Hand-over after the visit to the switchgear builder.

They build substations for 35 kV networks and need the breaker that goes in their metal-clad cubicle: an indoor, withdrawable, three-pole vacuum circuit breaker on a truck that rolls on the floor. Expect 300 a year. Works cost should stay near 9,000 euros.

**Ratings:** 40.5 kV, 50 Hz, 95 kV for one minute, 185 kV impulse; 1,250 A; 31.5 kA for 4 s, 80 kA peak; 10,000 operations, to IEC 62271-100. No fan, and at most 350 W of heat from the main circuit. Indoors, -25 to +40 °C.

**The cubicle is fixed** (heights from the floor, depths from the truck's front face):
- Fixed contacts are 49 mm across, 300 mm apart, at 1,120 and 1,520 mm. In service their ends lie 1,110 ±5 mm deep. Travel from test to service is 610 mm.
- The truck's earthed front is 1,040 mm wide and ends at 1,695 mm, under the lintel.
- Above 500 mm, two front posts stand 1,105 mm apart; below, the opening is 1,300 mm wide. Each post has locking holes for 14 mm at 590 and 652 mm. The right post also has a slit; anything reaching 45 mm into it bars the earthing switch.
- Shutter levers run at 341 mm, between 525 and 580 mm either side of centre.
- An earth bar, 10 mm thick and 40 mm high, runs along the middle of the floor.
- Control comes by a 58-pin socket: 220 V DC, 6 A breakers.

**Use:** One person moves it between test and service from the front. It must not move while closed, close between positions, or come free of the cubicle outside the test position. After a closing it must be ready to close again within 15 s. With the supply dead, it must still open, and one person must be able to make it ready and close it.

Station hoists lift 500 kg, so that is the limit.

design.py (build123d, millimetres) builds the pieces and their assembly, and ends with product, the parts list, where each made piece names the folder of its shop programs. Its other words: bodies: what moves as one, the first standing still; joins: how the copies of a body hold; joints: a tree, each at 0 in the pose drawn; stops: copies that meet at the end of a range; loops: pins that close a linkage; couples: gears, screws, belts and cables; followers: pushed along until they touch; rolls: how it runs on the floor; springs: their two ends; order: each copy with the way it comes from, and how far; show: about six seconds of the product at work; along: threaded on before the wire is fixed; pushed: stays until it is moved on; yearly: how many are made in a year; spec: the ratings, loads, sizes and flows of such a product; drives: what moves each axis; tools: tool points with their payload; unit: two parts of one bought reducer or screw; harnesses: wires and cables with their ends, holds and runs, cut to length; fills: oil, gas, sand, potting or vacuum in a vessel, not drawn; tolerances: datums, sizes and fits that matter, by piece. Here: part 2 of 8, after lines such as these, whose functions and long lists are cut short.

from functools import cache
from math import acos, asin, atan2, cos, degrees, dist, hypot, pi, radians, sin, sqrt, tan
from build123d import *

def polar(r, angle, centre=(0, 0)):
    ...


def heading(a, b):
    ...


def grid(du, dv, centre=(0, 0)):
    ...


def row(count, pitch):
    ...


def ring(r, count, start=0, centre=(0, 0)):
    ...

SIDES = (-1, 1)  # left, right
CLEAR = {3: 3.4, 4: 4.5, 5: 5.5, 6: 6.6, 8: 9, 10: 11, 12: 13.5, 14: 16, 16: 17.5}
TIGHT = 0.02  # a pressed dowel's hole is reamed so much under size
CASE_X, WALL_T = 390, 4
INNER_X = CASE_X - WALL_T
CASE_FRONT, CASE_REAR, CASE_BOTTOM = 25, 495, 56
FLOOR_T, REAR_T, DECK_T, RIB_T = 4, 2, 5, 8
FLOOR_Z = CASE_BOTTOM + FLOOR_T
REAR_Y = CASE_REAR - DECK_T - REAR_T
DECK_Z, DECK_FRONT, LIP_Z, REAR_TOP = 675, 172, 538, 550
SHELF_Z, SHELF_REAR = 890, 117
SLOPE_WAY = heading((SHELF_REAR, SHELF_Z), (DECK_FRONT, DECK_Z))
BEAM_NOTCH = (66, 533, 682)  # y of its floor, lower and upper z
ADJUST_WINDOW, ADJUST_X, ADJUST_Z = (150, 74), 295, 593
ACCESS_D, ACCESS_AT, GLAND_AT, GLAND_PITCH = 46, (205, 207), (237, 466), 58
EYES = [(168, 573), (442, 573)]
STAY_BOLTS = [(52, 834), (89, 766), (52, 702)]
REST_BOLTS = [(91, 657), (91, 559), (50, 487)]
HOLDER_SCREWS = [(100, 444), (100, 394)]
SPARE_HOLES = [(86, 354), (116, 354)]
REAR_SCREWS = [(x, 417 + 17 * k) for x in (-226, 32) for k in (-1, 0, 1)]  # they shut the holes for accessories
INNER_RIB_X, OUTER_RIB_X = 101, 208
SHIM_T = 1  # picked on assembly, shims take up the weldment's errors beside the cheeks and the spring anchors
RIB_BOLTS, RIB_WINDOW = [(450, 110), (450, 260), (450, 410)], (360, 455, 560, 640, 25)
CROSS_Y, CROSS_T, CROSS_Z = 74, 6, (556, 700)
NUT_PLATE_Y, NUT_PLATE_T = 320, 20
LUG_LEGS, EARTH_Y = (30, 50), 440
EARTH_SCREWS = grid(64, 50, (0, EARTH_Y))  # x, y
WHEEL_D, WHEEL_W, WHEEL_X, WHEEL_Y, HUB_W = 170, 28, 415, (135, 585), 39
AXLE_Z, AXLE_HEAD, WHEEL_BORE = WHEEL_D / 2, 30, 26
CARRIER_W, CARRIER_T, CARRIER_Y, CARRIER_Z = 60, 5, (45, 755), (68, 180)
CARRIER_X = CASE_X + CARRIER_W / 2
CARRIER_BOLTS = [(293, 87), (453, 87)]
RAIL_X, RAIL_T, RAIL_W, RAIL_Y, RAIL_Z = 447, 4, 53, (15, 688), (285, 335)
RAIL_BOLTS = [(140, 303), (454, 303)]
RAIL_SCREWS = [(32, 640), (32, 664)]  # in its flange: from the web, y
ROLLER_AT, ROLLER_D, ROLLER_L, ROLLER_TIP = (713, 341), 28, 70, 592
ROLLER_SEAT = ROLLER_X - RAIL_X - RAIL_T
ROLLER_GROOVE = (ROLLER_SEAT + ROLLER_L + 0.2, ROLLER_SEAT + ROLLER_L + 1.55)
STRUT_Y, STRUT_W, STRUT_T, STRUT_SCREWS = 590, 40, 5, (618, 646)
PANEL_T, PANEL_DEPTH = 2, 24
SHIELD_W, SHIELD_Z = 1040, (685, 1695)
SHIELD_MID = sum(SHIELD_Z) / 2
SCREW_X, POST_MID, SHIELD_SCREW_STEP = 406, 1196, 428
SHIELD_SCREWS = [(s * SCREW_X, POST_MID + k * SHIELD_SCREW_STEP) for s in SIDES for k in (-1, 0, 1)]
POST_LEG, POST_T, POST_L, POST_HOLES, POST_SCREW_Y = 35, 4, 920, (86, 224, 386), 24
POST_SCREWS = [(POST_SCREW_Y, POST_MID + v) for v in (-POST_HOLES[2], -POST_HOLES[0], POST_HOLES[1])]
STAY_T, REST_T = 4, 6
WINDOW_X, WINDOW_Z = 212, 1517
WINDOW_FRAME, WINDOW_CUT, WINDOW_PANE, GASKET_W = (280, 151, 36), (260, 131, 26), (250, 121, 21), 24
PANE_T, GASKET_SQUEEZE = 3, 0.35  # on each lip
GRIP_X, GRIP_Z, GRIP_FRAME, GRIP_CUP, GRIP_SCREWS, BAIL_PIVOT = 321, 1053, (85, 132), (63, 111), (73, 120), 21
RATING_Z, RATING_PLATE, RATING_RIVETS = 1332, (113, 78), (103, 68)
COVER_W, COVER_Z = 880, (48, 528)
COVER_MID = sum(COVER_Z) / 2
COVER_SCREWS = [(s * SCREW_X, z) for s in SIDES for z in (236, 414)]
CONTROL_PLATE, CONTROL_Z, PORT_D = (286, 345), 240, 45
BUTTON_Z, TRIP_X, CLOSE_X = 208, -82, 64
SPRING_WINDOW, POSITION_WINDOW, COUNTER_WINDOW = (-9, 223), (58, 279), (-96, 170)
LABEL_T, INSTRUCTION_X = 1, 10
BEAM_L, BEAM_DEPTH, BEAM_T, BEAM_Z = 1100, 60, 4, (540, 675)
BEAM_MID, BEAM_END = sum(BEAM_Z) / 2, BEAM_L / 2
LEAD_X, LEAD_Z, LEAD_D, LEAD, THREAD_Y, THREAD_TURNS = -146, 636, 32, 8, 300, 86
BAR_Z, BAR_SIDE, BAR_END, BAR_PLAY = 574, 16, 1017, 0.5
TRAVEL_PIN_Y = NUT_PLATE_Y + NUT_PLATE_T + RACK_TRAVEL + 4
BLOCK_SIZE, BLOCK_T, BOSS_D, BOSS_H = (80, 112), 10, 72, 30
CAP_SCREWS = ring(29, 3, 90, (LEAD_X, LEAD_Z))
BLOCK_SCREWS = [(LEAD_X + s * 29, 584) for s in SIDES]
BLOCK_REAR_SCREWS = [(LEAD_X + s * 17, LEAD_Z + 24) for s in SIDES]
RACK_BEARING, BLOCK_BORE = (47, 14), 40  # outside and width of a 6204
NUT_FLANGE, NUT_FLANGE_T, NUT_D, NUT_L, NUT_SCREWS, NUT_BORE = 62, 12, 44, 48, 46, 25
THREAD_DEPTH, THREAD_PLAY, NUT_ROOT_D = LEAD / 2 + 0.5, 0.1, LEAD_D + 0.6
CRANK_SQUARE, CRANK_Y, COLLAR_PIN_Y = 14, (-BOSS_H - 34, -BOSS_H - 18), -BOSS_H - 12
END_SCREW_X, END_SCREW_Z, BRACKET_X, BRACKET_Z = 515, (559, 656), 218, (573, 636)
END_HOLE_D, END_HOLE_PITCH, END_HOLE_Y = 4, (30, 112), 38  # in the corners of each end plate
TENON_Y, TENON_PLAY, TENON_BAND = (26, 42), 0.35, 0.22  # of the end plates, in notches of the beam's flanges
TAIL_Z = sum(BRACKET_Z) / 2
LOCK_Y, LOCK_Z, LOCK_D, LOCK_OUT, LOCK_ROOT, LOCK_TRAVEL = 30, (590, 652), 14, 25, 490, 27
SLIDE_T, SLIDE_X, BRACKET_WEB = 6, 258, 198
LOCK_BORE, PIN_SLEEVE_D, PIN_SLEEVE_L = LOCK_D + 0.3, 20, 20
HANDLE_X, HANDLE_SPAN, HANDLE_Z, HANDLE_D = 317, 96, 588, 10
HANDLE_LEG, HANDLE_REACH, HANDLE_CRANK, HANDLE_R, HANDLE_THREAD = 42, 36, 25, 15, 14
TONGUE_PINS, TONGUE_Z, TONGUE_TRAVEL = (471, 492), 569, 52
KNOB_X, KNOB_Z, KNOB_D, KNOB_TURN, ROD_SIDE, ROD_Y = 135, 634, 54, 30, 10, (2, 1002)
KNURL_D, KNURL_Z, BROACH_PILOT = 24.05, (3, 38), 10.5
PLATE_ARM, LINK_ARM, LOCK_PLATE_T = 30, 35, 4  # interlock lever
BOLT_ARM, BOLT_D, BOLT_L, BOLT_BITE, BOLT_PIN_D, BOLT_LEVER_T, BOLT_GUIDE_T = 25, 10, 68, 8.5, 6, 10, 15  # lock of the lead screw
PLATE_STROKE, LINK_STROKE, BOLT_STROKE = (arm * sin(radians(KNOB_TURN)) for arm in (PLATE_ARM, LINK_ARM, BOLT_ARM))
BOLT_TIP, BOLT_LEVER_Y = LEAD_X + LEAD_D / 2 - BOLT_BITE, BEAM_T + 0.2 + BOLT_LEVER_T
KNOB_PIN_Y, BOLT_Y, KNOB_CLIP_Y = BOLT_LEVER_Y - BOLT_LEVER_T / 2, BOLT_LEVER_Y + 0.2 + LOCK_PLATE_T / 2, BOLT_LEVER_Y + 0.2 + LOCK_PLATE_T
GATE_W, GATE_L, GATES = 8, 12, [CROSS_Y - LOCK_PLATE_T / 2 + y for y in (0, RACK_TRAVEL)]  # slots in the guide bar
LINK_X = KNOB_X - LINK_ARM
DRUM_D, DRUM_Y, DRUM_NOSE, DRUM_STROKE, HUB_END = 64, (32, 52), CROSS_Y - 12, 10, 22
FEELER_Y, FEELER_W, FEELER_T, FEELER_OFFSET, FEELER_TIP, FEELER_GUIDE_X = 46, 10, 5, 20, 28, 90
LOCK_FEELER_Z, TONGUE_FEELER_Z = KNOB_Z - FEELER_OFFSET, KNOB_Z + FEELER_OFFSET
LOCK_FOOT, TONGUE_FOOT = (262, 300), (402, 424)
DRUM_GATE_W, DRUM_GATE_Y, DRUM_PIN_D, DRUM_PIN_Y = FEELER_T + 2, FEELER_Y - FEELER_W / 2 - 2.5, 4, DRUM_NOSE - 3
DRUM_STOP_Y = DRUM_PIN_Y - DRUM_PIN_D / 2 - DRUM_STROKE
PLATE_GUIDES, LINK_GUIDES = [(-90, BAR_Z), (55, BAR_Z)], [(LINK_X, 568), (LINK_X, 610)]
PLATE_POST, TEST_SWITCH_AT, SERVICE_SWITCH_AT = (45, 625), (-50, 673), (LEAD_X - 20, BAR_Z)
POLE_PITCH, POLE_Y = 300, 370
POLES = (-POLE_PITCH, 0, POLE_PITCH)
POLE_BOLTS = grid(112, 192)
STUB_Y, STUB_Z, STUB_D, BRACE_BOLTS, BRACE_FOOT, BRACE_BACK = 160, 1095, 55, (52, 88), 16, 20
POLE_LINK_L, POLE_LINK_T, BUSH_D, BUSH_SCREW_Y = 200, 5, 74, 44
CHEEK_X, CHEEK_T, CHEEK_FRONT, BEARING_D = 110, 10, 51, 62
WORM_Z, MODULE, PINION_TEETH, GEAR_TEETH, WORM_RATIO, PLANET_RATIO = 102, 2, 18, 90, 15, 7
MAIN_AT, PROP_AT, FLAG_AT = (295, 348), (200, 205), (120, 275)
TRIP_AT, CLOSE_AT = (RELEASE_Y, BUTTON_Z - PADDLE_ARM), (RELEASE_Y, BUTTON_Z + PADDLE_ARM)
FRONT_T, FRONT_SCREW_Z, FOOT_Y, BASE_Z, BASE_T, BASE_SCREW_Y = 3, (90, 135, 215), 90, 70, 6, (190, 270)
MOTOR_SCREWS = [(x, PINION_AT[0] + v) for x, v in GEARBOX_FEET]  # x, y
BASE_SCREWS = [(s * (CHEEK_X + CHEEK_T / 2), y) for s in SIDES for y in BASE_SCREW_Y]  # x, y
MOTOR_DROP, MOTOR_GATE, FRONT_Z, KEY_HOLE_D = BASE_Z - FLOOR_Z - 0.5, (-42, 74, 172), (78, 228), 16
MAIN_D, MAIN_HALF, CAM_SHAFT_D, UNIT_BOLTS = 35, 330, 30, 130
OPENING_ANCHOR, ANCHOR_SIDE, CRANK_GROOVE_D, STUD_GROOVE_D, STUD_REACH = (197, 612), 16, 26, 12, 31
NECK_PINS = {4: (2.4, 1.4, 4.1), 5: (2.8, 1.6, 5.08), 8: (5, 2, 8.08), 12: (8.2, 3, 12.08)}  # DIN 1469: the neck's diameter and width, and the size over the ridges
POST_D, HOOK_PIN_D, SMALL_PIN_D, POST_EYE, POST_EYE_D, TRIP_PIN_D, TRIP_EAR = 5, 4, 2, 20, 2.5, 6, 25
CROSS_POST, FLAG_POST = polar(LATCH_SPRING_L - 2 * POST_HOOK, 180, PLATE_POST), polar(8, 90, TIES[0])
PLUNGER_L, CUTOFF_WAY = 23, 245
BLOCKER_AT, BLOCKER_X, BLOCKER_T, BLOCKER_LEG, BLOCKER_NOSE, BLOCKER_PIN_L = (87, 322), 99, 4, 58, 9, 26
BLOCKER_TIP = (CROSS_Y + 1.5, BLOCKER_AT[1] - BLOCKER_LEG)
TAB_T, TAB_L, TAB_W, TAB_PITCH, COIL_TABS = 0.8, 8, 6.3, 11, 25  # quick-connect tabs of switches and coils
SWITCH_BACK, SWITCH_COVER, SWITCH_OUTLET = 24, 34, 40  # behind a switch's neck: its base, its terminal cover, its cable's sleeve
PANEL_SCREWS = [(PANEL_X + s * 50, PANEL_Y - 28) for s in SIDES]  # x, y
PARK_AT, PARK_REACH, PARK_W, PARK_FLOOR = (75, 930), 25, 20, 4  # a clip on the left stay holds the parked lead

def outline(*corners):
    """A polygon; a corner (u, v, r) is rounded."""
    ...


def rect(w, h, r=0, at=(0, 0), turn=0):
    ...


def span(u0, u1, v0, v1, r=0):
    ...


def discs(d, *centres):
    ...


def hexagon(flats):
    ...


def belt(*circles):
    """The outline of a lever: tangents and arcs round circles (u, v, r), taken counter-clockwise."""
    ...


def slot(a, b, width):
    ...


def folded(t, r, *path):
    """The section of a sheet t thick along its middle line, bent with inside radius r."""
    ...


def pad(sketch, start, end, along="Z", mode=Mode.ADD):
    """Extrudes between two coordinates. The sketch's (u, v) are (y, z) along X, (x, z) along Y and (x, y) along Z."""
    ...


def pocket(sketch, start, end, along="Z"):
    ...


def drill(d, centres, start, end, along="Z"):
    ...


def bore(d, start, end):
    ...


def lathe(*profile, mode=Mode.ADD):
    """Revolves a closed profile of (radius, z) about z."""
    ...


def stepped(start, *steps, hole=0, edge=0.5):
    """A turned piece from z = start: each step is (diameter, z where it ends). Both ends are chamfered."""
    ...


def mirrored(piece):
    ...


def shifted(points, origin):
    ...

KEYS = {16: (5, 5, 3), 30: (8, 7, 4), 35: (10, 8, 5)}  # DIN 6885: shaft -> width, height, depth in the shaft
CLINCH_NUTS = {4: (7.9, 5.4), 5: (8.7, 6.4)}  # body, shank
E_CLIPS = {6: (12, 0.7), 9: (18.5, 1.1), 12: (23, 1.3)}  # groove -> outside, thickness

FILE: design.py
@cache
def make_tube(outside, inside, length):
    """Washers, plain bushes, spacers, coil springs and bellows."""
    with BuildPart() as p:
        stepped(0, (outside, length), hole=inside, edge=0)
    return p.part


@cache
def make_dowel(d, length):
    with BuildPart() as p:
        stepped(0, (d, length), edge=d / 10)
    return p.part


def make_spring_pin(d, length):
    """ISO 8752, as closed up by its hole."""
    with BuildPart() as p:
        stepped(0, (d, length), hole=0.6 * d, edge=d / 10)
        pocket(span(0, d, -d / 20, d / 20), 0, length)
    return p.part


@cache
def make_neck_pin(d, length):
    """A grooved pin that takes a spring's hook. z = 0 is the middle of its neck."""
    neck, wide, ridges = NECK_PINS[d]
    root = 1.5 * wide - length
    with BuildPart() as p:
        stepped(root, (ridges, root + length / 2), (d, -wide / 2), (neck, wide / 2), (d, root + length), edge=0)
    return p.part


def make_grooved_pin(d, length):
    """ISO 8741; the plain half begins at z = 0."""
    with BuildPart() as p:
        stepped(0, (d, length / 2), (NECK_PINS[d][2], length))
    return p.part


def make_headed_pin(length):
    """ISO 8746, 2 across. z = 0 is the middle of a hook that lies under its head."""
    with BuildPart() as p:
        stepped(1 - length, (SMALL_PIN_D + 0.08, 1 - length / 2), (SMALL_PIN_D, 1), edge=0)
        lathe((0, 1), (1.85, 1), (1.85, 2.3, 1.2), (0, 2.3))
    return p.part


def make_e_clip(groove):
    outside, t = E_CLIPS[groove]
    with BuildPart() as p:
        stepped(0, (outside, t), hole=groove, edge=0)
        pocket(span(0, outside, -0.42 * groove, 0.42 * groove), 0, t)
    return p.part


def make_shim(side, gap):
    """Its slot opens toward +x."""
    with BuildPart() as p:
        pad(rect(side, side, 2), 0, SHIM_T)
        pocket(slot((0, 0), (side, 0), gap), 0, SHIM_T)
    return p.part


@cache
def make_circlip(groove, outside):
    with BuildPart() as p:
        stepped(0, (outside, 1.2), hole=groove, edge=0)
        pocket(span(0, outside, -1.5, 1.5), 0, 1.2)
    return p.part


@cache
def make_key(d, length, square=False):
    """It lies as in its shaft, which runs along z."""
    width, height, depth = KEYS[d]
    with BuildPart() as p:
        pad(rect(width, length) if square else slot((0, (width - length) / 2), (0, (length - width) / 2), width), d / 2 - depth, d / 2 - depth + height, "X")
    return p.part


@cache
def make_shoulder_screw(d, thread, shoulder, length, head, high):
    """The shoulder stands on z = 0."""
    with BuildPart() as p:
        stepped(-thread, (d, 0), (shoulder - 0.05, length), (head, length + high))
        pocket(hexagon(d / 2 + 1), length + 0.3 * high, length + high)
    return p.part


@cache
def make_outer_ring(inside, outside, width, snap_ring=0):
    with BuildPart() as p:
        stepped(0, *([(snap_ring, 3)] if snap_ring else []), (outside, width), hole=inside + 0.1, edge=0)
    return p.part


@cache
def make_eye_bolt(d, length, head, thick):
    """DIN 444: the eye lies along z, the shank along +x."""
    with BuildPart() as p:
        pad(discs(head), -thick / 2, thick / 2)
        pad(discs(d), 0, length, "X")
        bore(d, -thick, thick)
    return p.part


def make_lifting_eye():
    """DIN 580 M12."""
    with BuildPart() as p:
        lathe((0, -20), (6, -20), (6, 0), (15, 0), (15, 5), (10, 10), (0, 10))
        with Locations((0, 0, 28)):
            Torus(21, 6, rotation=(0, 90, 0))
    return p.part


# ======== Case: one weldment, powder coated after welding

def make_side_wall():
    notch_y, notch_low, notch_high = BEAM_NOTCH
    with BuildPart() as p:
        pad(outline((CASE_FRONT, CASE_BOTTOM), (CASE_REAR, CASE_BOTTOM), (CASE_REAR, DECK_Z, 2 * DECK_T), (DECK_FRONT, DECK_Z, DECK_T),
                    (SHELF_REAR, SHELF_Z, 2 * DECK_T), (CASE_FRONT, SHELF_Z, 3), (CASE_FRONT, notch_high, 3), (notch_y, notch_high, 3),
                    (notch_y, notch_low, 3), (CASE_FRONT, notch_low, 3)), 0, WALL_T)
        drill(ACCESS_D, [ACCESS_AT, GLAND_AT], 0, WALL_T)
        drill(36, [(WHEEL_Y[0], AXLE_Z)], 0, WALL_T)  # clears the axle nut
        drill(CLEAR[12], EYES + CARRIER_BOLTS, 0, WALL_T)
        drill(CLEAR[10], RAIL_BOLTS + STAY_BOLTS + REST_BOLTS, 0, WALL_T)
        drill(18, [POST_SCREWS[0]], 0, WALL_T)  # clears a nut of the shield stay
        drill(CLEAR[8], [OPENING_ANCHOR], 0, WALL_T)
        drill(CLEAR[6], HOLDER_SCREWS + SPARE_HOLES, 0, WALL_T)
        drill(4, grid(GLAND_PITCH, GLAND_PITCH, GLAND_AT), 0, WALL_T)
    return p.part


def make_floor():
    with BuildPart() as p:
        pad(span(-INNER_X, INNER_X, CASE_FRONT, REAR_Y + REAR_T), 0, FLOOR_T)
        drill(CLEAR[6], [(s * (CHEEK_X + CHEEK_T / 2), FOOT_Y) for s in SIDES], 0, FLOOR_T)
        drill(KEY_HOLE_D, MOTOR_SCREWS + BASE_SCREWS, 0, FLOOR_T)
        drill(CLEAR[8], EARTH_SCREWS, 0, FLOOR_T)
        drill(CLEAR[6], PANEL_SCREWS, 0, FLOOR_T)
        drill(5, [(x, y) for x, y, _ in mount_screws("floor")], 0, FLOOR_T)
    return p.part


def make_rear_wall():
    with BuildPart() as p:
        pad(span(-INNER_X, INNER_X, FLOOR_Z, REAR_TOP), 0, REAR_T)
        drill(CLEAR[6], REAR_SCREWS, 0, REAR_T)
    return p.part


def make_deck():
    """Rear lip, pole deck, slope and shelf, folded from one plate."""
    h = DECK_T / 2
    lean = h * tan(radians(180 - heading((DECK_FRONT, DECK_Z), (SHELF_REAR, SHELF_Z))) / 2)
    lip, top = (CASE_REAR - DECK_T, CASE_REAR), (DECK_Z - DECK_T, DECK_Z)
    with BuildPart() as p:
        pad(folded(DECK_T, DECK_T, (CASE_REAR - h, LIP_Z), (CASE_REAR - h, DECK_Z - h), (DECK_FRONT - lean, DECK_Z - h),
                   (SHELF_REAR - lean, SHELF_Z - h), (CASE_FRONT + 5, SHELF_Z - h)), -INNER_X, INNER_X, "X")
        drill(BUSH_D + 0.5, [(x, POLE_Y) for x in POLES], *top)
        drill(CLEAR[12], [(x + u, POLE_Y + v) for x in POLES for u, v in POLE_BOLTS], *top)
        drill(5, [(x, POLE_Y + s * BUSH_SCREW_Y) for x in POLES for s in SIDES], *top)
        drill(30, [(x, POLE_Y + s * 75) for x in POLES for s in SIDES], *top)  # cooling air for the poles
        drill(CLEAR[8], [(x, y) for x in POLES for y in BRACE_BOLTS], SHELF_Z - DECK_T, SHELF_Z)
        for x in POLES:
            extrude(on_slope(x) * discs(CLEAR[8]), -DECK_T, mode=Mode.SUBTRACT)
        for x in (-ADJUST_X, 0, ADJUST_X):
            pocket(rect(*ADJUST_WINDOW, 4, (x, ADJUST_Z)), *lip, "Y")
        pocket(span(LEAD_X - 26, LEAD_X + 26, BAR_Z - 18, LEAD_Z + 20, 12), *lip, "Y")
        pocket(slot((KNOB_X, KNOB_Z - 15), (KNOB_X, KNOB_Z + 10), 22), *lip, "Y")
    return p.part


def make_brace_knee():  # stiffens the shelf under a pole's brace and takes its screws
    t, half = 8, 20
    under = DECK_T + t / 2
    corner = (SHELF_REAR + under * tan(radians(SLOPE_WAY) / 2), SHELF_Z - under)
    with BuildPart() as p:
        pad(folded(t, 1.5 * t, (BRACE_BOLTS[0] - 15, corner[1]), corner, polar(72, SLOPE_WAY, corner)), -half, half, "X")
        drill(8, [(0, y) for y in BRACE_BOLTS], SHELF_Z - DECK_T - t, SHELF_Z)
        extrude(on_slope(0) * discs(8), -DECK_T - t, mode=Mode.SUBTRACT)
    return p.part


def make_inner_rib():  # carries a cheek of the mechanism and ties it to the deck
    top = DECK_Z - DECK_T
    with BuildPart() as p:
        pad(outline((420, FLOOR_Z), (REAR_Y - 8, FLOOR_Z), (REAR_Y, FLOOR_Z + 8), (REAR_Y, top - 10), (REAR_Y - 10, top), (195, top),
                    (195, 640), (300, 535, 10), (420, 535, 30)), 0, RIB_T)
        pocket(span(*RIB_WINDOW), 0, RIB_T)
        drill(CLEAR[12], RIB_BOLTS, 0, RIB_T)
    return p.part


def make_outer_rib():  # the main shaft slides into its mouth
    top, (y, z) = DECK_Z - DECK_T, MAIN_AT
    with BuildPart() as p:
        pad(outline((440, FLOOR_Z), (REAR_Y - 8, FLOOR_Z), (REAR_Y, FLOOR_Z + 8), (REAR_Y, top - 10), (REAR_Y - 10, top), (180, top),
                    (180, 595, 10), (y - 23, 532, 30), (y - 23, z - 90, 20), (y + 45, z - 90, 30), (440, 160, 30)), 0, RIB_T)
        pocket(slot((y - 60, z), MAIN_AT, MAIN_D + 7), 0, RIB_T)
        pocket(outline((360, 520, 30), (360, 285, 30), (455, 192, 15), (455, 520, 30)), 0, RIB_T)
        pocket(span(*RIB_WINDOW), 0, RIB_T)
        drill(CLEAR[14], [(y, z + s * UNIT_BOLTS / 2) for s in SIDES], 0, RIB_T)
        drill(CLEAR[8], [OPENING_ANCHOR], 0, RIB_T)
        drill(5, [c[1:] for c in mount_screws("rib")], 0, RIB_T)
    return p.part


def bar_guide(t):
    """A square hole with relieved corners, in which the guide bar slides."""
    pocket(rect(BAR_SIDE + BAR_PLAY, BAR_SIDE + BAR_PLAY, at=(LEAD_X, BAR_Z)), 0, t)
    drill(4, grid(BAR_SIDE - 1, BAR_SIDE - 1, (LEAD_X, BAR_Z)), 0, t)


def make_cross_plate():  # carries the racking interlock
    with BuildPart() as p:
        pad(span(-INNER_X, INNER_X, *CROSS_Z), 0, CROSS_T)
        bar_guide(CROSS_T)
        drill(LEAD_D + 4, [(LEAD_X, LEAD_Z)], 0, CROSS_T)
        drill(22, [(KNOB_X, KNOB_Z)], 0, CROSS_T)
        drill(12, [TEST_SWITCH_AT], 0, CROSS_T)
        drill(6, PLATE_GUIDES + LINK_GUIDES, 0, CROSS_T)
        drill(5, [(x, z) for x, _, z in mount_screws("cross plate")], 0, CROSS_T)
        drill(POST_D - TIGHT, [CROSS_POST], 0, CROSS_T)
        for s in SIDES:
            pocket(rect(130, 90, 15, (s * 290, sum(CROSS_Z) / 2)), 0, CROSS_T)
    return p.part


def make_nut_plate():
    with BuildPart() as p:
        pad(span(-OUTER_RIB_X, -INNER_RIB_X - RIB_T, 545, DECK_Z - DECK_T - 2), 0, NUT_PLATE_T)
        bar_guide(NUT_PLATE_T)
        drill(NUT_D + 0.5, [(LEAD_X, LEAD_Z)], 0, NUT_PLATE_T)
        drill(8, grid(NUT_SCREWS, NUT_SCREWS, (LEAD_X, LEAD_Z)), 0, NUT_PLATE_T)
        drill(12, [SERVICE_SWITCH_AT], 0, NUT_PLATE_T)
    return p.part


def angle_section(w, h, t):
    return outline((0, 0), (w, 0), (w, t), (t, t), (t, h), (0, h))


def make_cover_lug():
    with BuildPart() as p:
        pad(angle_section(*LUG_LEGS, POST_T), -20, 20)
        drill(CLEAR[8], [(SCREW_X - CASE_X, 0)], 0, POST_T, "Y")
    return p.part


def make_earth_jaw():
    """Two grip the cubicle's 10 mm earth bar."""
    t, long = 3, 80
    with BuildPart() as p:
        pad(folded(t, 2 * t, (44, -t / 2), (14, -t / 2), (5.3, -30), (12, -42)), -long / 2, long / 2, "Y")
        drill(CLEAR[8], shifted(EARTH_SCREWS[2:], (0, EARTH_Y)), -t, 0)
    return p.part


# ======== Running gear

def make_wheel_carrier_left():
    return mirrored(make_wheel_carrier_right())


def carrier_openings(start, end, axle_d):
    pocket(span(CARRIER_Y[1] - 79, CARRIER_Y[1], CARRIER_Z[0], CARRIER_Z[0] + 20), start, end, "X")
    drill(CLEAR[12], CARRIER_BOLTS, start, end, "X")
    drill(axle_d, [(y, AXLE_Z) for y in WHEEL_Y], start, end, "X")


def make_wheel_carrier_right():
    """Top and outer leg of an inverted channel; x = 0 is its middle."""
    half, t, (low, top) = CARRIER_W / 2, CARRIER_T, CARRIER_Z
    with BuildPart() as p:
        pad(folded(t, t, (t - half, top - t / 2), (half - t / 2, top - t / 2), (half - t / 2, low)), *CARRIER_Y, "Y")
        carrier_openings(0, half, 24.5)
        drill(7, [c for y in (66, 240, 416) for c in grid(25, 28, (y, 111))], 0, half, "X")
        drill(12, [(6, 254), (6, 712)], top - t, top)
        drill(CLEAR[8], [(RAIL_X - STRUT_W / 2 - CARRIER_X, y) for y in STRUT_SCREWS], top - t, top)
    return p.part


def make_carrier_plate():  # the channel is too deep for the brake, so its inner leg is welded on
    with BuildPart() as p:
        pad(span(*CARRIER_Y, *CARRIER_Z), 0, CARRIER_T, "X")
        carrier_openings(0, CARRIER_T, 16.5)
    return p.part


def make_wheel():
    r, rim, hub, web, spokes = WHEEL_D / 2, WHEEL_W / 2, HUB_W / 2, 3, 6
    flank = [(3, 2 - rim, 2), (3.8, -web - 0.5, 3), (9, 0.5 - web), (9, web - 0.5), (3.8, web + 0.5, 3), (3, rim - 2, 2)]
    rib = outline(*flank, *[(-u, -v, *radius) for u, v, *radius in flank])
    with BuildPart() as p:
        lathe((WHEEL_BORE / 2, -hub), (22, -hub), (23, -web, 3), (r - 13, -web, 3), (r - 12, -rim), (r, -rim, 9), (r, rim, 9), (r - 12, rim),
              (r - 13, web, 3), (23, web, 3), (22, hub), (WHEEL_BORE / 2, hub))
        for k in range(spokes):
            extrude(Rot(0, 0, k * 360 / spokes) * (Plane.YZ.offset(18) * rib), r - 28)
    return p.part


def make_axle():
    """z = 0 is the shoulder that the nut draws against the carrier's inner leg."""
    seat, head = HUB_W + 1, CARRIER_W - CARRIER_T + 0.5
    with BuildPart() as p:
        lathe((0, -24), (6.5, -24), (8, -22.5), (8, 0), (9.45, 0), (9.95, 0.5), (9.95, seat), (12, seat), (12, head), (0, head))
        pad(hexagon(AXLE_HEAD), head, head + 6)
    return p.part


def make_carrier_spacer():
    return make_tube(20, 14, CARRIER_W - 2 * CARRIER_T)


def make_rail_post():
    return make_tube(25, CLEAR[10], RAIL_X - CASE_X)


def make_shutter_rail_left():
    return mirrored(make_shutter_rail_right())


def make_shutter_rail_right():
    """x = 0 is the inner face of its web."""
    t, (front, rear), (low, top), (y, z) = RAIL_T, RAIL_Y, RAIL_Z, ROLLER_AT
    with BuildPart() as p:
        pad(folded(t, t, (t / 2, low), (t / 2, top - t / 2), (RAIL_W, top - t / 2)), front, rear, "Y")
        pad(outline((rear, low), (y + 20, low, 8), (y + 20, z + 19, 8), (rear + 5, z + 19, 8), (rear + 5, top - 3 * t), (rear, top - 3 * t)), 0, t, "X")
        drill(CLEAR[10], [*RAIL_BOLTS, ROLLER_AT], 0, t, "X")
        drill(CLEAR[6], RAIL_SCREWS, top - t, top)
    return p.part


def make_rail_strut():
    t, high, foot = STRUT_T, 140, 72
    with BuildPart() as p:
        pad(folded(t, t, (t / 2, high), (t / 2, t / 2), (foot, t / 2)), -STRUT_W / 2, STRUT_W / 2, "X")
        drill(CLEAR[8], [(0, y - STRUT_Y) for y in STRUT_SCREWS], 0, t)
    return p.part


def make_roller_pin():
    with BuildPart() as p:
        stepped(0, (20, ROLLER_SEAT - 0.2), (15.9, ROLLER_GROOVE[0]), (12, ROLLER_GROOVE[1]), (15.9, ROLLER_TIP - RAIL_X - RAIL_T))
        bore(10, 0, 22)
    return p.part


def make_shutter_roller():
    with BuildPart() as p:
        stepped(0, (ROLLER_D, ROLLER_L), hole=16, edge=1)
    return p.part


# ======== Shield and cover

def tray(w, h):
    """A panel with its face on z = 0 and four edges folded to -z; the corners are relieved."""
    t, depth = PANEL_T, PANEL_DEPTH
    for a, b, along in ((w, h, "Y"), (h, w, "X")):
        u = (a - t) / 2
        pad(folded(t, t, (-u, -depth), (-u, -t / 2), (u, -t / 2), (u, -depth)), 2 * t + 0.5 - b / 2, b / 2 - 2 * t - 0.5, along)

def make_shield():
    origin = (0, SHIELD_MID)
    with BuildPart() as p:
        tray(SHIELD_W, SHIELD_Z[1] - SHIELD_Z[0])
        drill(CLEAR[8], shifted(SHIELD_SCREWS, origin), -PANEL_T, 0)
        drill(3.1, grid(*RATING_RIVETS, (0, RATING_Z - SHIELD_MID)), -PANEL_T, 0)
        for s in SIDES:
            grip = (s * GRIP_X, GRIP_Z - SHIELD_MID)
            pocket(rect(*WINDOW_CUT, (s * WINDOW_X, WINDOW_Z - SHIELD_MID)), -PANEL_T, 0)
            pocket(rect(GRIP_CUP[0] + 1, GRIP_CUP[1] + 1, 3, grip), -PANEL_T, 0)
            drill(CLINCH_NUTS[4][1], grid(*GRIP_SCREWS, grip), -PANEL_T, 0)
    return p.part


def make_window_gasket():
    """An H section with crowned lips: the shield's edge lies in its outer groove, the pane's in the inner one."""
    outer, cut, pane = (size[0] / 2 for size in (WINDOW_FRAME, WINDOW_CUT, WINDOW_PANE))
    inner, middle = outer - GASKET_W, outer - GASKET_W / 2
    on_pane, on_shield, tip, front, rear = (fitted - GASKET_SQUEEZE for fitted in (PANE_T / 2, PANEL_T / 2, 2.5, 5, 3.5))
    with BuildPart() as p:
        with BuildSketch(Plane.XZ):
            with BuildLine():
                ThreePointArc((outer, tip), (middle, front), (inner, tip))
                Polyline((inner, tip), (inner, on_pane), (pane, on_pane), (pane, -on_pane), (inner, -on_pane), (inner, -tip))
                ThreePointArc((inner, -tip), (middle, -rear), (outer, -tip))
                Polyline((outer, -tip), (outer, -on_shield), (cut, -on_shield), (cut, on_shield), (outer, on_shield), (outer, tip))
            make_face()
        sweep(path=rect(*WINDOW_CUT).wire())
    return p.part


def make_window_pane():
    with BuildPart() as p:
        pad(rect(*WINDOW_PANE), -PANE_T / 2, PANE_T / 2)
    return p.part


def make_grip_cup():
    """The fixed part of a recessed folding handle; its bail turns on the -x side."""
    w, h = GRIP_CUP
    with BuildPart() as p:
        pad(rect(*GRIP_FRAME, 5), 0, 3)
        pad(rect(w, h, 3), -20, 0)
        pocket(span(-BAIL_PIVOT - 3, w / 2 - 2, 3.3 - h / 2, h / 2 - 3.3), -4, 3)
        pocket(span(-BAIL_PIVOT - 3, w / 2 - 6, 3.3 - h / 2, h / 2 - 3.3), -18, 0)
        drill(5.1, [(-BAIL_PIVOT, -1)], 0.5 - h / 2, h / 2 - 0.5, "Y")
        drill(CLEAR[4], grid(*GRIP_SCREWS), 0, 3)
    return p.part


def make_grip_bail():
    reach, half, bar = 50, GRIP_CUP[1] / 2 - 3.5, 10
    with BuildPart() as p:
        pad(outline((-3, -3, 2.9), (reach, -3, 1), (reach, 3, 1), (-3, 3, 2.9)), -half, half, "Y")
        pad(discs(5), -half - 2.5, half + 2.5, "Y")
        pocket(span(-10, reach - bar, bar - half, half - bar, 2), -3, 3)
    return p.part


def make_rating_plate():
    with BuildPart() as p:
        pad(rect(*RATING_PLATE, 3), 0, LABEL_T)
        drill(3.1, grid(*RATING_RIVETS), 0, LABEL_T)
    return p.part


def make_rivet():
    grip = LABEL_T + PANEL_T
    with BuildPart() as p:
        lathe((0, -grip - 1.8), (2.6, -grip - 1.8, 1.7), (2.6, -grip), (1.5, -grip), (1.5, 0), (2.6, 0), (2.6, 1.8, 1.7), (0, 1.8))
    return p.part


def make_shield_post():
    """The same angle serves both sides, turned end for end."""
    with BuildPart() as p:
        pad(angle_section(POST_LEG, POST_LEG, POST_T), -POST_L / 2, POST_L / 2)
        drill(CLEAR[8], [(SCREW_X - CASE_X - STAY_T, k * SHIELD_SCREW_STEP) for k in (-1, 0, 1)], 0, POST_T, "Y")
        drill(CLEAR[6], [(POST_SCREW_Y - PANEL_T, s * v) for s in SIDES for v in POST_HOLES], 0, POST_T, "X")
    return p.part


def make_shield_stay():
    front, neck, rear, low, top = 12, 50, 112, 688, 1435
    with BuildPart() as p:
        pad(outline((front, low, 3), (rear, low, 3), (rear, 905, 20), (neck, 1250, 20), (neck, top, 3), (front, top, 3)), 0, STAY_T)
        drill(CLEAR[10], STAY_BOLTS, 0, STAY_T)
        drill(CLEAR[6], POST_SCREWS, 0, STAY_T)
        drill(CLEAR[5], [PARK_AT], 0, STAY_T)
    return p.part


def make_beam_rest():
    """In the test position the beam lies over its ledge and against its upright edge."""
    ledge = BEAM_Z[0] - 0.3
    with BuildPart() as p:
        pad(outline((26, 463, 4), (85, 463, 4), (85, 520, 4), (120, 545, 4), (120, 603, 4), (110, 612, 4), (110, 684, 4), (BEAM_DEPTH, 684, 4),
                    (BEAM_DEPTH, ledge), (36, ledge), (26, ledge - 5)), 0, REST_T)
        drill(CLEAR[10], REST_BOLTS, 0, REST_T)
    return p.part


def control_openings(origin, start, end):
    drill(PORT_D, shifted([(TRIP_X, BUTTON_Z), (CLOSE_X, BUTTON_Z), (0, WORM_Z)], origin), start, end)
    for size, centre in zip(((44, 38), (35, 36), (34, 18)), shifted([SPRING_WINDOW, POSITION_WINDOW, COUNTER_WINDOW], origin)):
        pocket(rect(*size, 1, centre), start, end)


def make_cover():
    with BuildPart() as p:
        tray(COVER_W, COVER_Z[1] - COVER_Z[0])
        drill(CLEAR[8], shifted(COVER_SCREWS, (0, COVER_MID)), -PANEL_T, 0)
        control_openings((0, COVER_MID), -PANEL_T, 0)
    return p.part


def make_control_plate():
    with BuildPart() as p:
        pad(rect(*CONTROL_PLATE, 3), 0, LABEL_T)
        control_openings((0, CONTROL_Z), 0, LABEL_T)
    return p.part


def make_instruction_plate():
    with BuildPart() as p:
        pad(rect(145, 91, 3), 0, LABEL_T)
    return p.part


# ======== Racking beam

def make_beam():
    """A channel, open to the rear; z = 0 is its middle. 20 N m on the crank thrust with 7.3 kN, and bend it to 265 MPa."""
    t, half, origin = BEAM_T, (BEAM_Z[1] - BEAM_Z[0] - BEAM_T) / 2, (0, BEAM_MID)
    screws = [(s * x, z) for s in SIDES for x, zs in ((END_SCREW_X, END_SCREW_Z), (BRACKET_X, BRACKET_Z)) for z in zs]
    with BuildPart() as p:
        pad(folded(t, t, (BEAM_DEPTH, -half), (t / 2, -half), (t / 2, half), (BEAM_DEPTH, half)), -BEAM_END, BEAM_END, "X")
        for d, centres in ((CLEAR[8], screws), (LEAD_D + 4, [(LEAD_X, LEAD_Z)]), (CLEAR[10], [(LEAD_X, BAR_Z)]), (22, [(KNOB_X, KNOB_Z)]),
                           (CLEAR[6], BLOCK_SCREWS + BLOCK_REAR_SCREWS)):
            drill(d, shifted(centres, origin), 0, t, "Y")
        for s in SIDES:
            ends = [(s * (HANDLE_X - HANDLE_SPAN / 2 - LOCK_TRAVEL + 2), HANDLE_Z), (s * (HANDLE_X + HANDLE_SPAN / 2), HANDLE_Z)]
            pocket(slot(*shifted(ends, origin), HANDLE_D + 4), 0, t, "Y")
            pocket(span(s * (BEAM_END - t - 0.5), s * BEAM_END, TENON_Y[0] - 0.5, TENON_Y[1] + TENON_PLAY), -half - t, half + t)
        pocket(slot(*shifted([(TONGUE_PINS[0] - TONGUE_TRAVEL + 0.15, TONGUE_Z), (TONGUE_PINS[1] - 0.15, TONGUE_Z)], origin), 10.3), 0, t, "Y")
    return p.part


def make_end_plate_left():
    return mirrored(make_end_plate_right())


def make_end_plate_right():
    """x = 0 is the beam's end. Two tabs lie behind the beam's face, and the tongue passes between them.

    The tabs only keep it on: two tenons lead the lock pins' thrust, 4.6 kN at most, into the beam's flanges, and bear 175 MPa.
    """
    t = BEAM_T
    low, high = (z - BEAM_MID for z in END_SCREW_Z)
    with BuildPart() as p:
        pad(span(3 * t + 3, BEAM_DEPTH, low - 14, high + 14, 2), -t, 0, "X")
        pad(span(*TENON_Y, *(z - BEAM_MID for z in BEAM_Z)), -t, 0, "X")
        for z, below, above in ((low, 11, 15), (high, 29, 11)):
            pad(folded(t, t, (-46, 1.5 * t), (-t / 2, 1.5 * t), (-t / 2, 20)), z - below, z + above)
            drill(CLEAR[8], [(END_SCREW_X - BEAM_END, z)], t, 2 * t, "Y")
        drill(LOCK_BORE + 0.5, [(LOCK_Y, z - BEAM_MID) for z in LOCK_Z], -t, 0, "X")
        drill(END_HOLE_D, grid(*END_HOLE_PITCH, (END_HOLE_Y, 0)), -t, 0, "X")
    return p.part


def make_pin_sleeve():  # welded to an end plate; it guides a lock pin even when that is drawn right in
    with BuildPart() as p:
        stepped(0, (PIN_SLEEVE_D, PIN_SLEEVE_L), hole=LOCK_BORE)
    return p.part


def feeler_window(centre):
    return rect(FEELER_W + 2, FEELER_T + 1.2, at=centre)


def make_slide_bracket():  # guides the lock slide's tail and the feelers, and seats the spring; either way up
    t, half = 4, 56.5
    with BuildPart() as p:
        pad(folded(t, t, (32, t / 2), (-t / 2, t / 2), (-t / 2, 52)), -half, half)
        drill(CLEAR[8], [(BRACKET_X - BRACKET_WEB, z - TAIL_Z) for z in BRACKET_Z], 0, t, "Y")
        pocket(rect(SLIDE_T + 0.3, 12.3, at=(LOCK_Y - BEAM_T, 0)), -t, 0, "X")
        for z in (LOCK_FEELER_Z, TONGUE_FEELER_Z):
            for s in SIDES:
                pocket(feeler_window((FEELER_Y - BEAM_T, s * (z - TAIL_Z))), -t, 0, "X")
    return p.part


def feeler(foot, face, tip):
    """It lies flat. Its foot, between two x, is welded to the face at that y, and its finger reaches to x = tip."""
    (near, far), front, rear = foot, FEELER_Y - FEELER_W / 2, FEELER_Y + FEELER_W / 2
    with BuildPart() as p:
        pad(outline((near, face), (far, face), (far, rear, 8), (tip, rear, 1), (tip, front, 1), (near, front, 3)), -FEELER_T / 2, FEELER_T / 2)
    return p.part


def make_lock_feeler_left():
    return feeler([-x for x in LOCK_FOOT], LOCK_Y + SLIDE_T / 2, KNOB_X - FEELER_TIP)


def make_lock_feeler_right():
    return feeler(LOCK_FOOT, LOCK_Y + SLIDE_T / 2, KNOB_X + FEELER_TIP)


def make_tongue_feeler():
    return feeler(TONGUE_FOOT, 2 * BEAM_T + 0.1, KNOB_X + FEELER_TIP)


def make_feeler_guide():  # welded into the beam; it carries the left feeler's tip
    rear, top = FEELER_Y + FEELER_W, LOCK_FEELER_Z + 8
    with BuildPart() as p:
        pad(outline((BEAM_T, top - 36), (rear, top - 18, 3), (rear, top, 3), (BEAM_T, top)), 0, BEAM_T)
        pocket(feeler_window((FEELER_Y, LOCK_FEELER_Z)), 0, BEAM_T)
    return p.part


def make_lock_drum():  # z = 0 is the beam's face
    """It turns with the knob, and slides on the square rod. Its gates face the feelers only in the test position, with the knob at rest.

    So locks and tongue stay out once the knob is turned or the truck has left, and a feeler that is drawn in keeps the knob from turning.
    """
    with BuildPart() as p:
        stepped(DRUM_Y[0], (DRUM_D, DRUM_Y[1]), (20, DRUM_NOSE), hole=BROACH_PILOT)
        pocket(rect(ROD_SIDE + 0.2, ROD_SIDE + 0.2), DRUM_Y[0], DRUM_NOSE)
        for s in SIDES:
            pocket(rect(DRUM_D, DRUM_GATE_W, at=(0, s * FEELER_OFFSET)), DRUM_GATE_Y, DRUM_NOSE)
        pocket(rect(DRUM_D + 2, DRUM_GATE_W), DRUM_STOP_Y, DRUM_NOSE)  # for the stop pin
    return p.part


def make_drum_spring():
    return make_tube(19, 16.6, DRUM_Y[0] - HUB_END)


def make_lock_slide():  # joins a handle to its two lock pins
    end, tail, low, top = BEAM_END - BEAM_T - PIN_SLEEVE_L, BRACKET_WEB - 10, LOCK_Z[0] - 14, LOCK_Z[1] + 14
    with BuildPart() as p:
        pad(outline((tail, TAIL_Z - 6), (SLIDE_X, TAIL_Z - 6), (SLIDE_X, low, 3), (end, low), (end, top), (LOCK_ROOT - 15, top, 5),
                    (LOCK_ROOT - 60, TAIL_Z + 13, 10), (SLIDE_X, TAIL_Z + 13), (SLIDE_X, TAIL_Z + 6), (tail, TAIL_Z + 6)), -SLIDE_T / 2, SLIDE_T / 2)
        for z in LOCK_Z:
            pocket(span(LOCK_ROOT, end, z - LOCK_D / 2, z + LOCK_D / 2), -SLIDE_T, SLIDE_T)
        drill(CLEAR[6], [(HANDLE_X + s * HANDLE_SPAN / 2, HANDLE_Z) for s in SIDES], -SLIDE_T, SLIDE_T)
    return p.part


def make_lock_pin():
    r, long = LOCK_D / 2, BEAM_END + LOCK_OUT - LOCK_ROOT
    with BuildPart() as p:
        lathe((0, 0), (r, 0), (r, long - 5), (r - 2, long), (0, long))
    return p.part


def make_lock_spring():
    return make_tube(19, 15.8, SLIDE_X - BRACKET_WEB)


def make_beam_handle():
    """Bent rod with tapped ends, which lie on y = 0; the grip is cranked upward."""
    leg, half, (out, up) = HANDLE_LEG, HANDLE_SPAN / 2, polar(HANDLE_REACH, HANDLE_CRANK)
    with BuildPart() as p:
        with BuildLine() as path:
            FilletPolyline((-half, 0, 0), (-half, -leg, 0), (-half, -leg - out / 3, up / 3), radius=HANDLE_R)
            FilletPolyline((-half, -leg - out / 3, up / 3), (-half, -leg - out, up), (half, -leg - out, up), (half, -leg - out / 3, up / 3), radius=HANDLE_R)
            FilletPolyline((half, -leg - out / 3, up / 3), (half, -leg, 0), (half, 0, 0), radius=HANDLE_R)
        sweep(Plane.XZ * discs(HANDLE_D, (-half, 0)), path.wire())
        drill(6, [(s * half, 0) for s in SIDES], -HANDLE_THREAD, 0, "Y")
    return p.part


def make_tongue():
    """It slides out into the cubicle only while the earthing switch is open, and then bars that from closing."""
    heel, tip, low, high = TONGUE_PINS[0] - 12, BEAM_END + TONGUE_TRAVEL, 576, 598
    end, under, top = TONGUE_FOOT[0] - 4, TONGUE_FEELER_Z - 10, TONGUE_FEELER_Z + 8
    arm = [(heel + 26, high, 5), (heel - 14, top, 5), (end, top, 3), (end, under, 3), (heel - 29, under, 5)]  # carries its feeler
    with BuildPart() as p:
        pad(outline((heel, TONGUE_Z - 11, 3), (TONGUE_PINS[1] + 10, TONGUE_Z - 11, 3), (TONGUE_PINS[1] + 10, low, 1), (tip, low, 2), (tip, low + 7, 2),
                    (BEAM_END + 4, high), *arm, (heel, high, 3)), 0, BEAM_T)
        for d, x in zip((8, CLEAR[6]), TONGUE_PINS):
            drill(d, [(x, TONGUE_Z)], 0, BEAM_T)
    return p.part


def make_tongue_knob():
    """Its neck runs in the beam's slot."""
    with BuildPart() as p:
        stepped(0, (10, BEAM_T + 0.6), (16, 26))
        bore(6, 0, 14)
    return p.part


def make_bearing_block():
    """z = 0 lies on the beam; the lead screw runs on its axis."""
    w, h = BLOCK_SIZE
    origin = (LEAD_X, LEAD_Z)
    with BuildPart() as p:
        pad(rect(w, h, 16, (0, BOSS_D / 2 + 1 - h / 2)), 0, BLOCK_T)
        pad(discs(BOSS_D), BLOCK_T, BOSS_H)
        bore(BLOCK_BORE, 0, BOSS_H)
        bore(RACK_BEARING[0], BOSS_H - RACK_BEARING[1], BOSS_H)
        drill(5, shifted(CAP_SCREWS, origin), BOSS_H - 11, BOSS_H)
        drill(6, shifted(BLOCK_REAR_SCREWS, origin), 0, 12)
        drill(CLEAR[6], shifted(BLOCK_SCREWS, origin), 0, BLOCK_T)
        drill(CLEAR[10], [(0, BAR_Z - LEAD_Z)], 0, BLOCK_T)
    return p.part


def make_bearing_cap():
    with BuildPart() as p:
        stepped(0, (BOSS_D, 5), hole=BLOCK_BORE, edge=0)
        drill(CLEAR[5], shifted(CAP_SCREWS, (LEAD_X, LEAD_Z)), 0, 5)
    return p.part


def make_crank_collar():
    with BuildPart() as p:
        stepped(0, (27, 6), (44, 18), hole=20, edge=1)
        drill(5, [(0, -BOSS_H - COLLAR_PIN_Y)], -22, 22, "X")
    return p.part


def trapezoid_groove(inner, outer, turns, start, width):
    """Left-hand turns of a 30 degree thread about z. The groove is 'width' wide on the pitch line, and opens from 'inner' toward 'outer'."""
    pitch_r = LEAD_D / 2 - LEAD / 4
    half = lambda r: width / 2 + (r - pitch_r) * tan(radians(15)) * (1 if outer > inner else -1)
    section = Plane.XZ * outline((inner, -half(inner)), (outer, -half(outer)), (outer, half(outer)), (inner, half(inner)))
    with BuildLine() as path:
        Helix(LEAD, LEAD, pitch_r, lefthand=True)
    turn = sweep(section, path.wire(), is_frenet=True, mode=Mode.PRIVATE)
    add([Pos(0, 0, start + k * LEAD) * Rot(0, 0, 90) * turn for k in range(turns)], mode=Mode.SUBTRACT)


def lead_screw_steps():
    """Diameter and end of journal, shoulder, shank, run-out, thread and tail."""
    end = THREAD_Y + THREAD_TURNS * LEAD
    return [(20, RACK_BEARING[1] - BOSS_H), (26, 0), (LEAD_D, THREAD_Y - 14), (22, THREAD_Y), (LEAD_D, end), (16, end + 26)]


def make_lead_screw():
    """Tr 32 x 8, left hand, so that cranking clockwise drives the truck in. z = 0 is the beam's face.

    Racking takes 5 N m; its lock and both end stops bear 20 N m on the crank.
    """
    with BuildPart() as p:
        stepped(CRANK_Y[1], *lead_screw_steps(), edge=0)
        pad(rect(CRANK_SQUARE, CRANK_SQUARE, 1.5), *CRANK_Y)  # takes the racking crank
        drill(5 - TIGHT, [(0, COLLAR_PIN_Y)], -10, 10, "X")
        for along in "XY":
            drill(BOLT_D + 0.5, [(0, BOLT_Y)], -LEAD_D / 2, LEAD_D / 2, along)  # the bolt enters at each quarter turn
        trapezoid_groove(LEAD_D / 2 - THREAD_DEPTH, LEAD_D / 2 + 0.5, THREAD_TURNS + 1, THREAD_Y - LEAD / 2, LEAD / 2 + THREAD_PLAY)
    return p.part


def make_racking_nut():
    with BuildPart() as p:
        pad(rect(NUT_FLANGE, NUT_FLANGE, 6), 0, NUT_FLANGE_T)
        pad(discs(NUT_D), NUT_FLANGE_T, NUT_L)
        bore(NUT_BORE, 0, NUT_L)
        drill(CLEAR[8], grid(NUT_SCREWS, NUT_SCREWS), 0, NUT_FLANGE_T)
        trapezoid_groove(NUT_ROOT_D / 2, LEAD_D / 2 - THREAD_DEPTH, NUT_L // LEAD + 2, -LEAD, LEAD / 2 + THREAD_PLAY)
    return p.part


def make_guide_bar():
    """It is slotted for the lock plate in the test and in the service position. z = 0 is the beam's face."""
    half = BAR_SIDE / 2
    with BuildPart() as p:
        pad(rect(BAR_SIDE, BAR_SIDE), BEAM_T, BAR_END)
        bore(10, BEAM_T, BEAM_T + 22)
        for y in GATES:
            pocket(slot(*ring((GATE_L - GATE_W) / 2, 2, 90, (0, y)), GATE_W), -half, half, "X")
        drill(8 - TIGHT, [(0, TRAVEL_PIN_Y)], -half, half, "X")
    return p.part


def make_knob():
    r = KNOB_D / 2
    with BuildPart() as p:
        lathe((12, 0), (18, 0), (18, 10, 3), (r, 15, 4), (r, 34, 7), (12, 34))
    return p.part


def make_knob_hub():
    """z = 0 is the beam's face. The knob is pressed onto its knurl; under the broached square is room for the chips."""
    with BuildPart() as p:
        stepped(-HUB_END, (21.8, -KNOB_CLIP_Y - 1.4), (21, -KNOB_CLIP_Y - 0.1), (21.8, 0.1), (30, KNURL_Z[0]), (KNURL_D, KNURL_Z[1]))
        bore(BROACH_PILOT, -HUB_END, 4 - ROD_Y[0])
        pocket(rect(ROD_SIDE, ROD_SIDE), -HUB_END, -ROD_Y[0])
        drill(4 - TIGHT, [(0, -KNOB_PIN_Y)], -11, 11, "X")
    return p.part


def make_bolt_lever():  # pinned to the knob's hub, which it also keeps in the beam
    with BuildPart() as p:
        pad(belt((0, 0, 16), (0, BOLT_ARM, 7)), 0, BOLT_LEVER_T)
        bore(22, 0, BOLT_LEVER_T)
        drill(BOLT_PIN_D - TIGHT, [(0, BOLT_ARM)], 0, BOLT_LEVER_T)
        drill(4, [(0, BOLT_LEVER_T / 2)], -16, 16, "X")
    return p.part


def make_bolt_slide():  # carries the screw bolt, and rides on the knob's hub
    root, pin, half = BOLT_TIP + BOLT_L, KNOB_Z + BOLT_ARM, LOCK_PLATE_T / 2
    left, right, low, top = KNOB_X - BOLT_STROKE - 20, KNOB_X + 18, KNOB_Z - 18, pin + 9
    with BuildPart() as p:
        pad(outline((root - 30, LEAD_Z - 12, 2), (left, LEAD_Z - 12, 3), (left, low, 3), (right, low, 5), (right, top, 5), (left, top, 5), (left, LEAD_Z + 12, 5),
                    (root - 30, LEAD_Z + 12, 2)), -half, half)
        pocket(span(BOLT_TIP, root, LEAD_Z - BOLT_D / 2, LEAD_Z + BOLT_D / 2), -half, half)
        pocket(slot((KNOB_X - BOLT_STROKE - 1, KNOB_Z), (KNOB_X + 1, KNOB_Z), 22.1), -half, half)
        pocket(slot((KNOB_X, pin - 4), (KNOB_X, pin + 1), BOLT_PIN_D + 0.2), -half, half)
    return p.part


def make_screw_bolt():  # keeps the lead screw from turning until the knob is turned; z = 0 is its tip
    r = BOLT_D / 2
    with BuildPart() as p:
        lathe((0, 0), (r - 1.5, 0), (r, 1.5), (r, BOLT_L), (0, BOLT_L))
    return p.part


def make_bolt_guide():  # welded into the beam, close beside the lead screw
    with BuildPart() as p:
        pad(outline((BEAM_T, LEAD_Z - 32), (BOLT_Y + 13, LEAD_Z - 11, 8), (BOLT_Y + 13, LEAD_Z + 13, 8), (BEAM_T, LEAD_Z + 13)), 0, BOLT_GUIDE_T)
        drill(BOLT_D + 0.2, [(BOLT_Y, LEAD_Z)], 0, BOLT_GUIDE_T)
    return p.part


def make_interlock_rod():
    with BuildPart() as p:
        pad(rect(ROD_SIDE, ROD_SIDE), *ROD_Y)
        drill(4, [(0, KNOB_PIN_Y)], -ROD_SIDE, ROD_SIDE, "X")
        drill(DRUM_PIN_D - TIGHT, [(0, DRUM_PIN_Y)], -ROD_SIDE, ROD_SIDE, "X")
    return p.part


def make_lever_hub():  # the square rod slides through it; z = 0 is the cross plate's face
    with BuildPart() as p:
        stepped(-CROSS_T - 4, (21.8, -CROSS_T - 1.4), (21, -CROSS_T - 0.1), (21.8, 0.1), (28, 6), (19.9, 12), hole=BROACH_PILOT)
        pocket(rect(ROD_SIDE + 0.2, ROD_SIDE + 0.2), -CROSS_T - 4, 12)
    return p.part


def make_interlock_lever():  # silver brazed to its hub
    with BuildPart() as p:
        pad(belt((0, 0, 16), (0, PLATE_ARM, 9), (-LINK_ARM, 0, 9)), 6, 12)
        bore(20, 6, 12)
        drill(8 - TIGHT, [(0, PLATE_ARM), (-LINK_ARM, 0)], 6, 12)
    return p.part


def make_lock_plate():
    """Its nose lies in a slot of the guide bar. Between the slots it rides on the bar, and so keeps the knob turned and the trip shaft tripped."""
    flank, pin = LEAD_X + BAR_SIDE / 2, KNOB_Z + PLATE_ARM
    with BuildPart() as p:
        pad(outline((flank + 2, BAR_Z - 12, 3), (68, BAR_Z - 12, 4), (68, pin + 8, 4), (KNOB_X - 13, pin + 8, 2), (KNOB_X - 13, pin - 14, 3), (KNOB_X + 13, pin - 14, 3),
                    (KNOB_X + 13, pin + 30, 6), (36, pin + 30, 6), (36, BAR_Z + 12, 6), (flank + 2, BAR_Z + 12, 3)), 0, LOCK_PLATE_T)
        pad(span(flank + 1 - PLATE_STROKE, flank + 4, BAR_Z + 1 - GATE_W / 2, BAR_Z - 1 + GATE_W / 2, 1), 0, LOCK_PLATE_T)
        pocket(slot((KNOB_X, pin - 5), (KNOB_X, pin + 1), 8.2), 0, LOCK_PLATE_T)
        for x, z in PLATE_GUIDES:
            pocket(slot((x - PLATE_STROKE + 0.1, z), (x - 0.1, z), 8.2), 0, LOCK_PLATE_T)
        drill(POST_D - TIGHT, [PLATE_POST], 0, LOCK_PLATE_T)
    return p.part


def make_trip_link():  # while the truck is unlocked, it lifts the trip pin and blocks the close latch's
    foot, knee = TRIP_AT[1] - 21, 543
    with BuildPart() as p:
        pad(outline((-8, foot, 4), (8, foot, 4), (8, knee), (12, knee + 8), (12, KNOB_Z - 18), (16, KNOB_Z - 10), (16, KNOB_Z + 11, 4), (-12, KNOB_Z + 11, 4),
                    (-12, knee + 8), (-8, knee)), 0, LOCK_PLATE_T)
        pocket(slot((-1, KNOB_Z), (6, KNOB_Z), 8.2), 0, LOCK_PLATE_T)
        for _, z in LINK_GUIDES:
            pocket(slot((0, z - LINK_STROKE - 1), (0, z + 1), 8.2), 0, LOCK_PLATE_T)
        pocket(slot((0, TRIP_AT[1] - 9.5), (0, TRIP_AT[1] + 11), 7), 0, LOCK_PLATE_T)
        pocket(slot((0, CLOSE_AT[1] - 10.5), (0, CLOSE_AT[1] + 11), 7), 0, LOCK_PLATE_T)
        pocket(rect(BLOCKER_T + 3, 16, 1, (BLOCKER_X + BLOCKER_T / 2 - LINK_X, BLOCKER_TIP[1] + 7)), 0, LOCK_PLATE_T)  # for the knob lockout's nose
    return p.part


def make_limit_switch(neck, tabs=0):
    """Its neck stands on z = 0: M12 x 1 for panel mounting, or plain. It has tabs, or else a cable that is moulded into its terminal cover."""
    with BuildPart() as p:
        pad(rect(49, 17.5, 2), -SWITCH_BACK, 0)
        for x in row(tabs, TAB_PITCH):
            pad(rect(TAB_W, TAB_T, at=(x, 0)), -SWITCH_BACK - TAB_L, -SWITCH_BACK)
        if not tabs:
            pad(rect(46, 15, 3), -SWITCH_COVER, -SWITCH_BACK)
            pad(discs(9), -SWITCH_OUTLET, -SWITCH_COVER)
        pad(discs(neck), 0, 13)
        bore(8.1, -6, 13)
        drill(CLEAR[4], [(s * 12.7, -15) for s in SIDES], -9, 9, "Y")
    return p.part


def make_switch_plunger():
    with BuildPart() as p:
        lathe((0, 0), (4, 0), (4, PLUNGER_L, 2), (0, PLUNGER_L))
    return p.part


# ======== Poles. Their pieces stand about the pole's axis.

def insert_grooves(long, count=1):
    """Where each anchoring groove of a cast-in insert begins and ends."""
    return [(long - 14 - 11 * k, long - 6 - 11 * k) for k in reversed(range(count))]
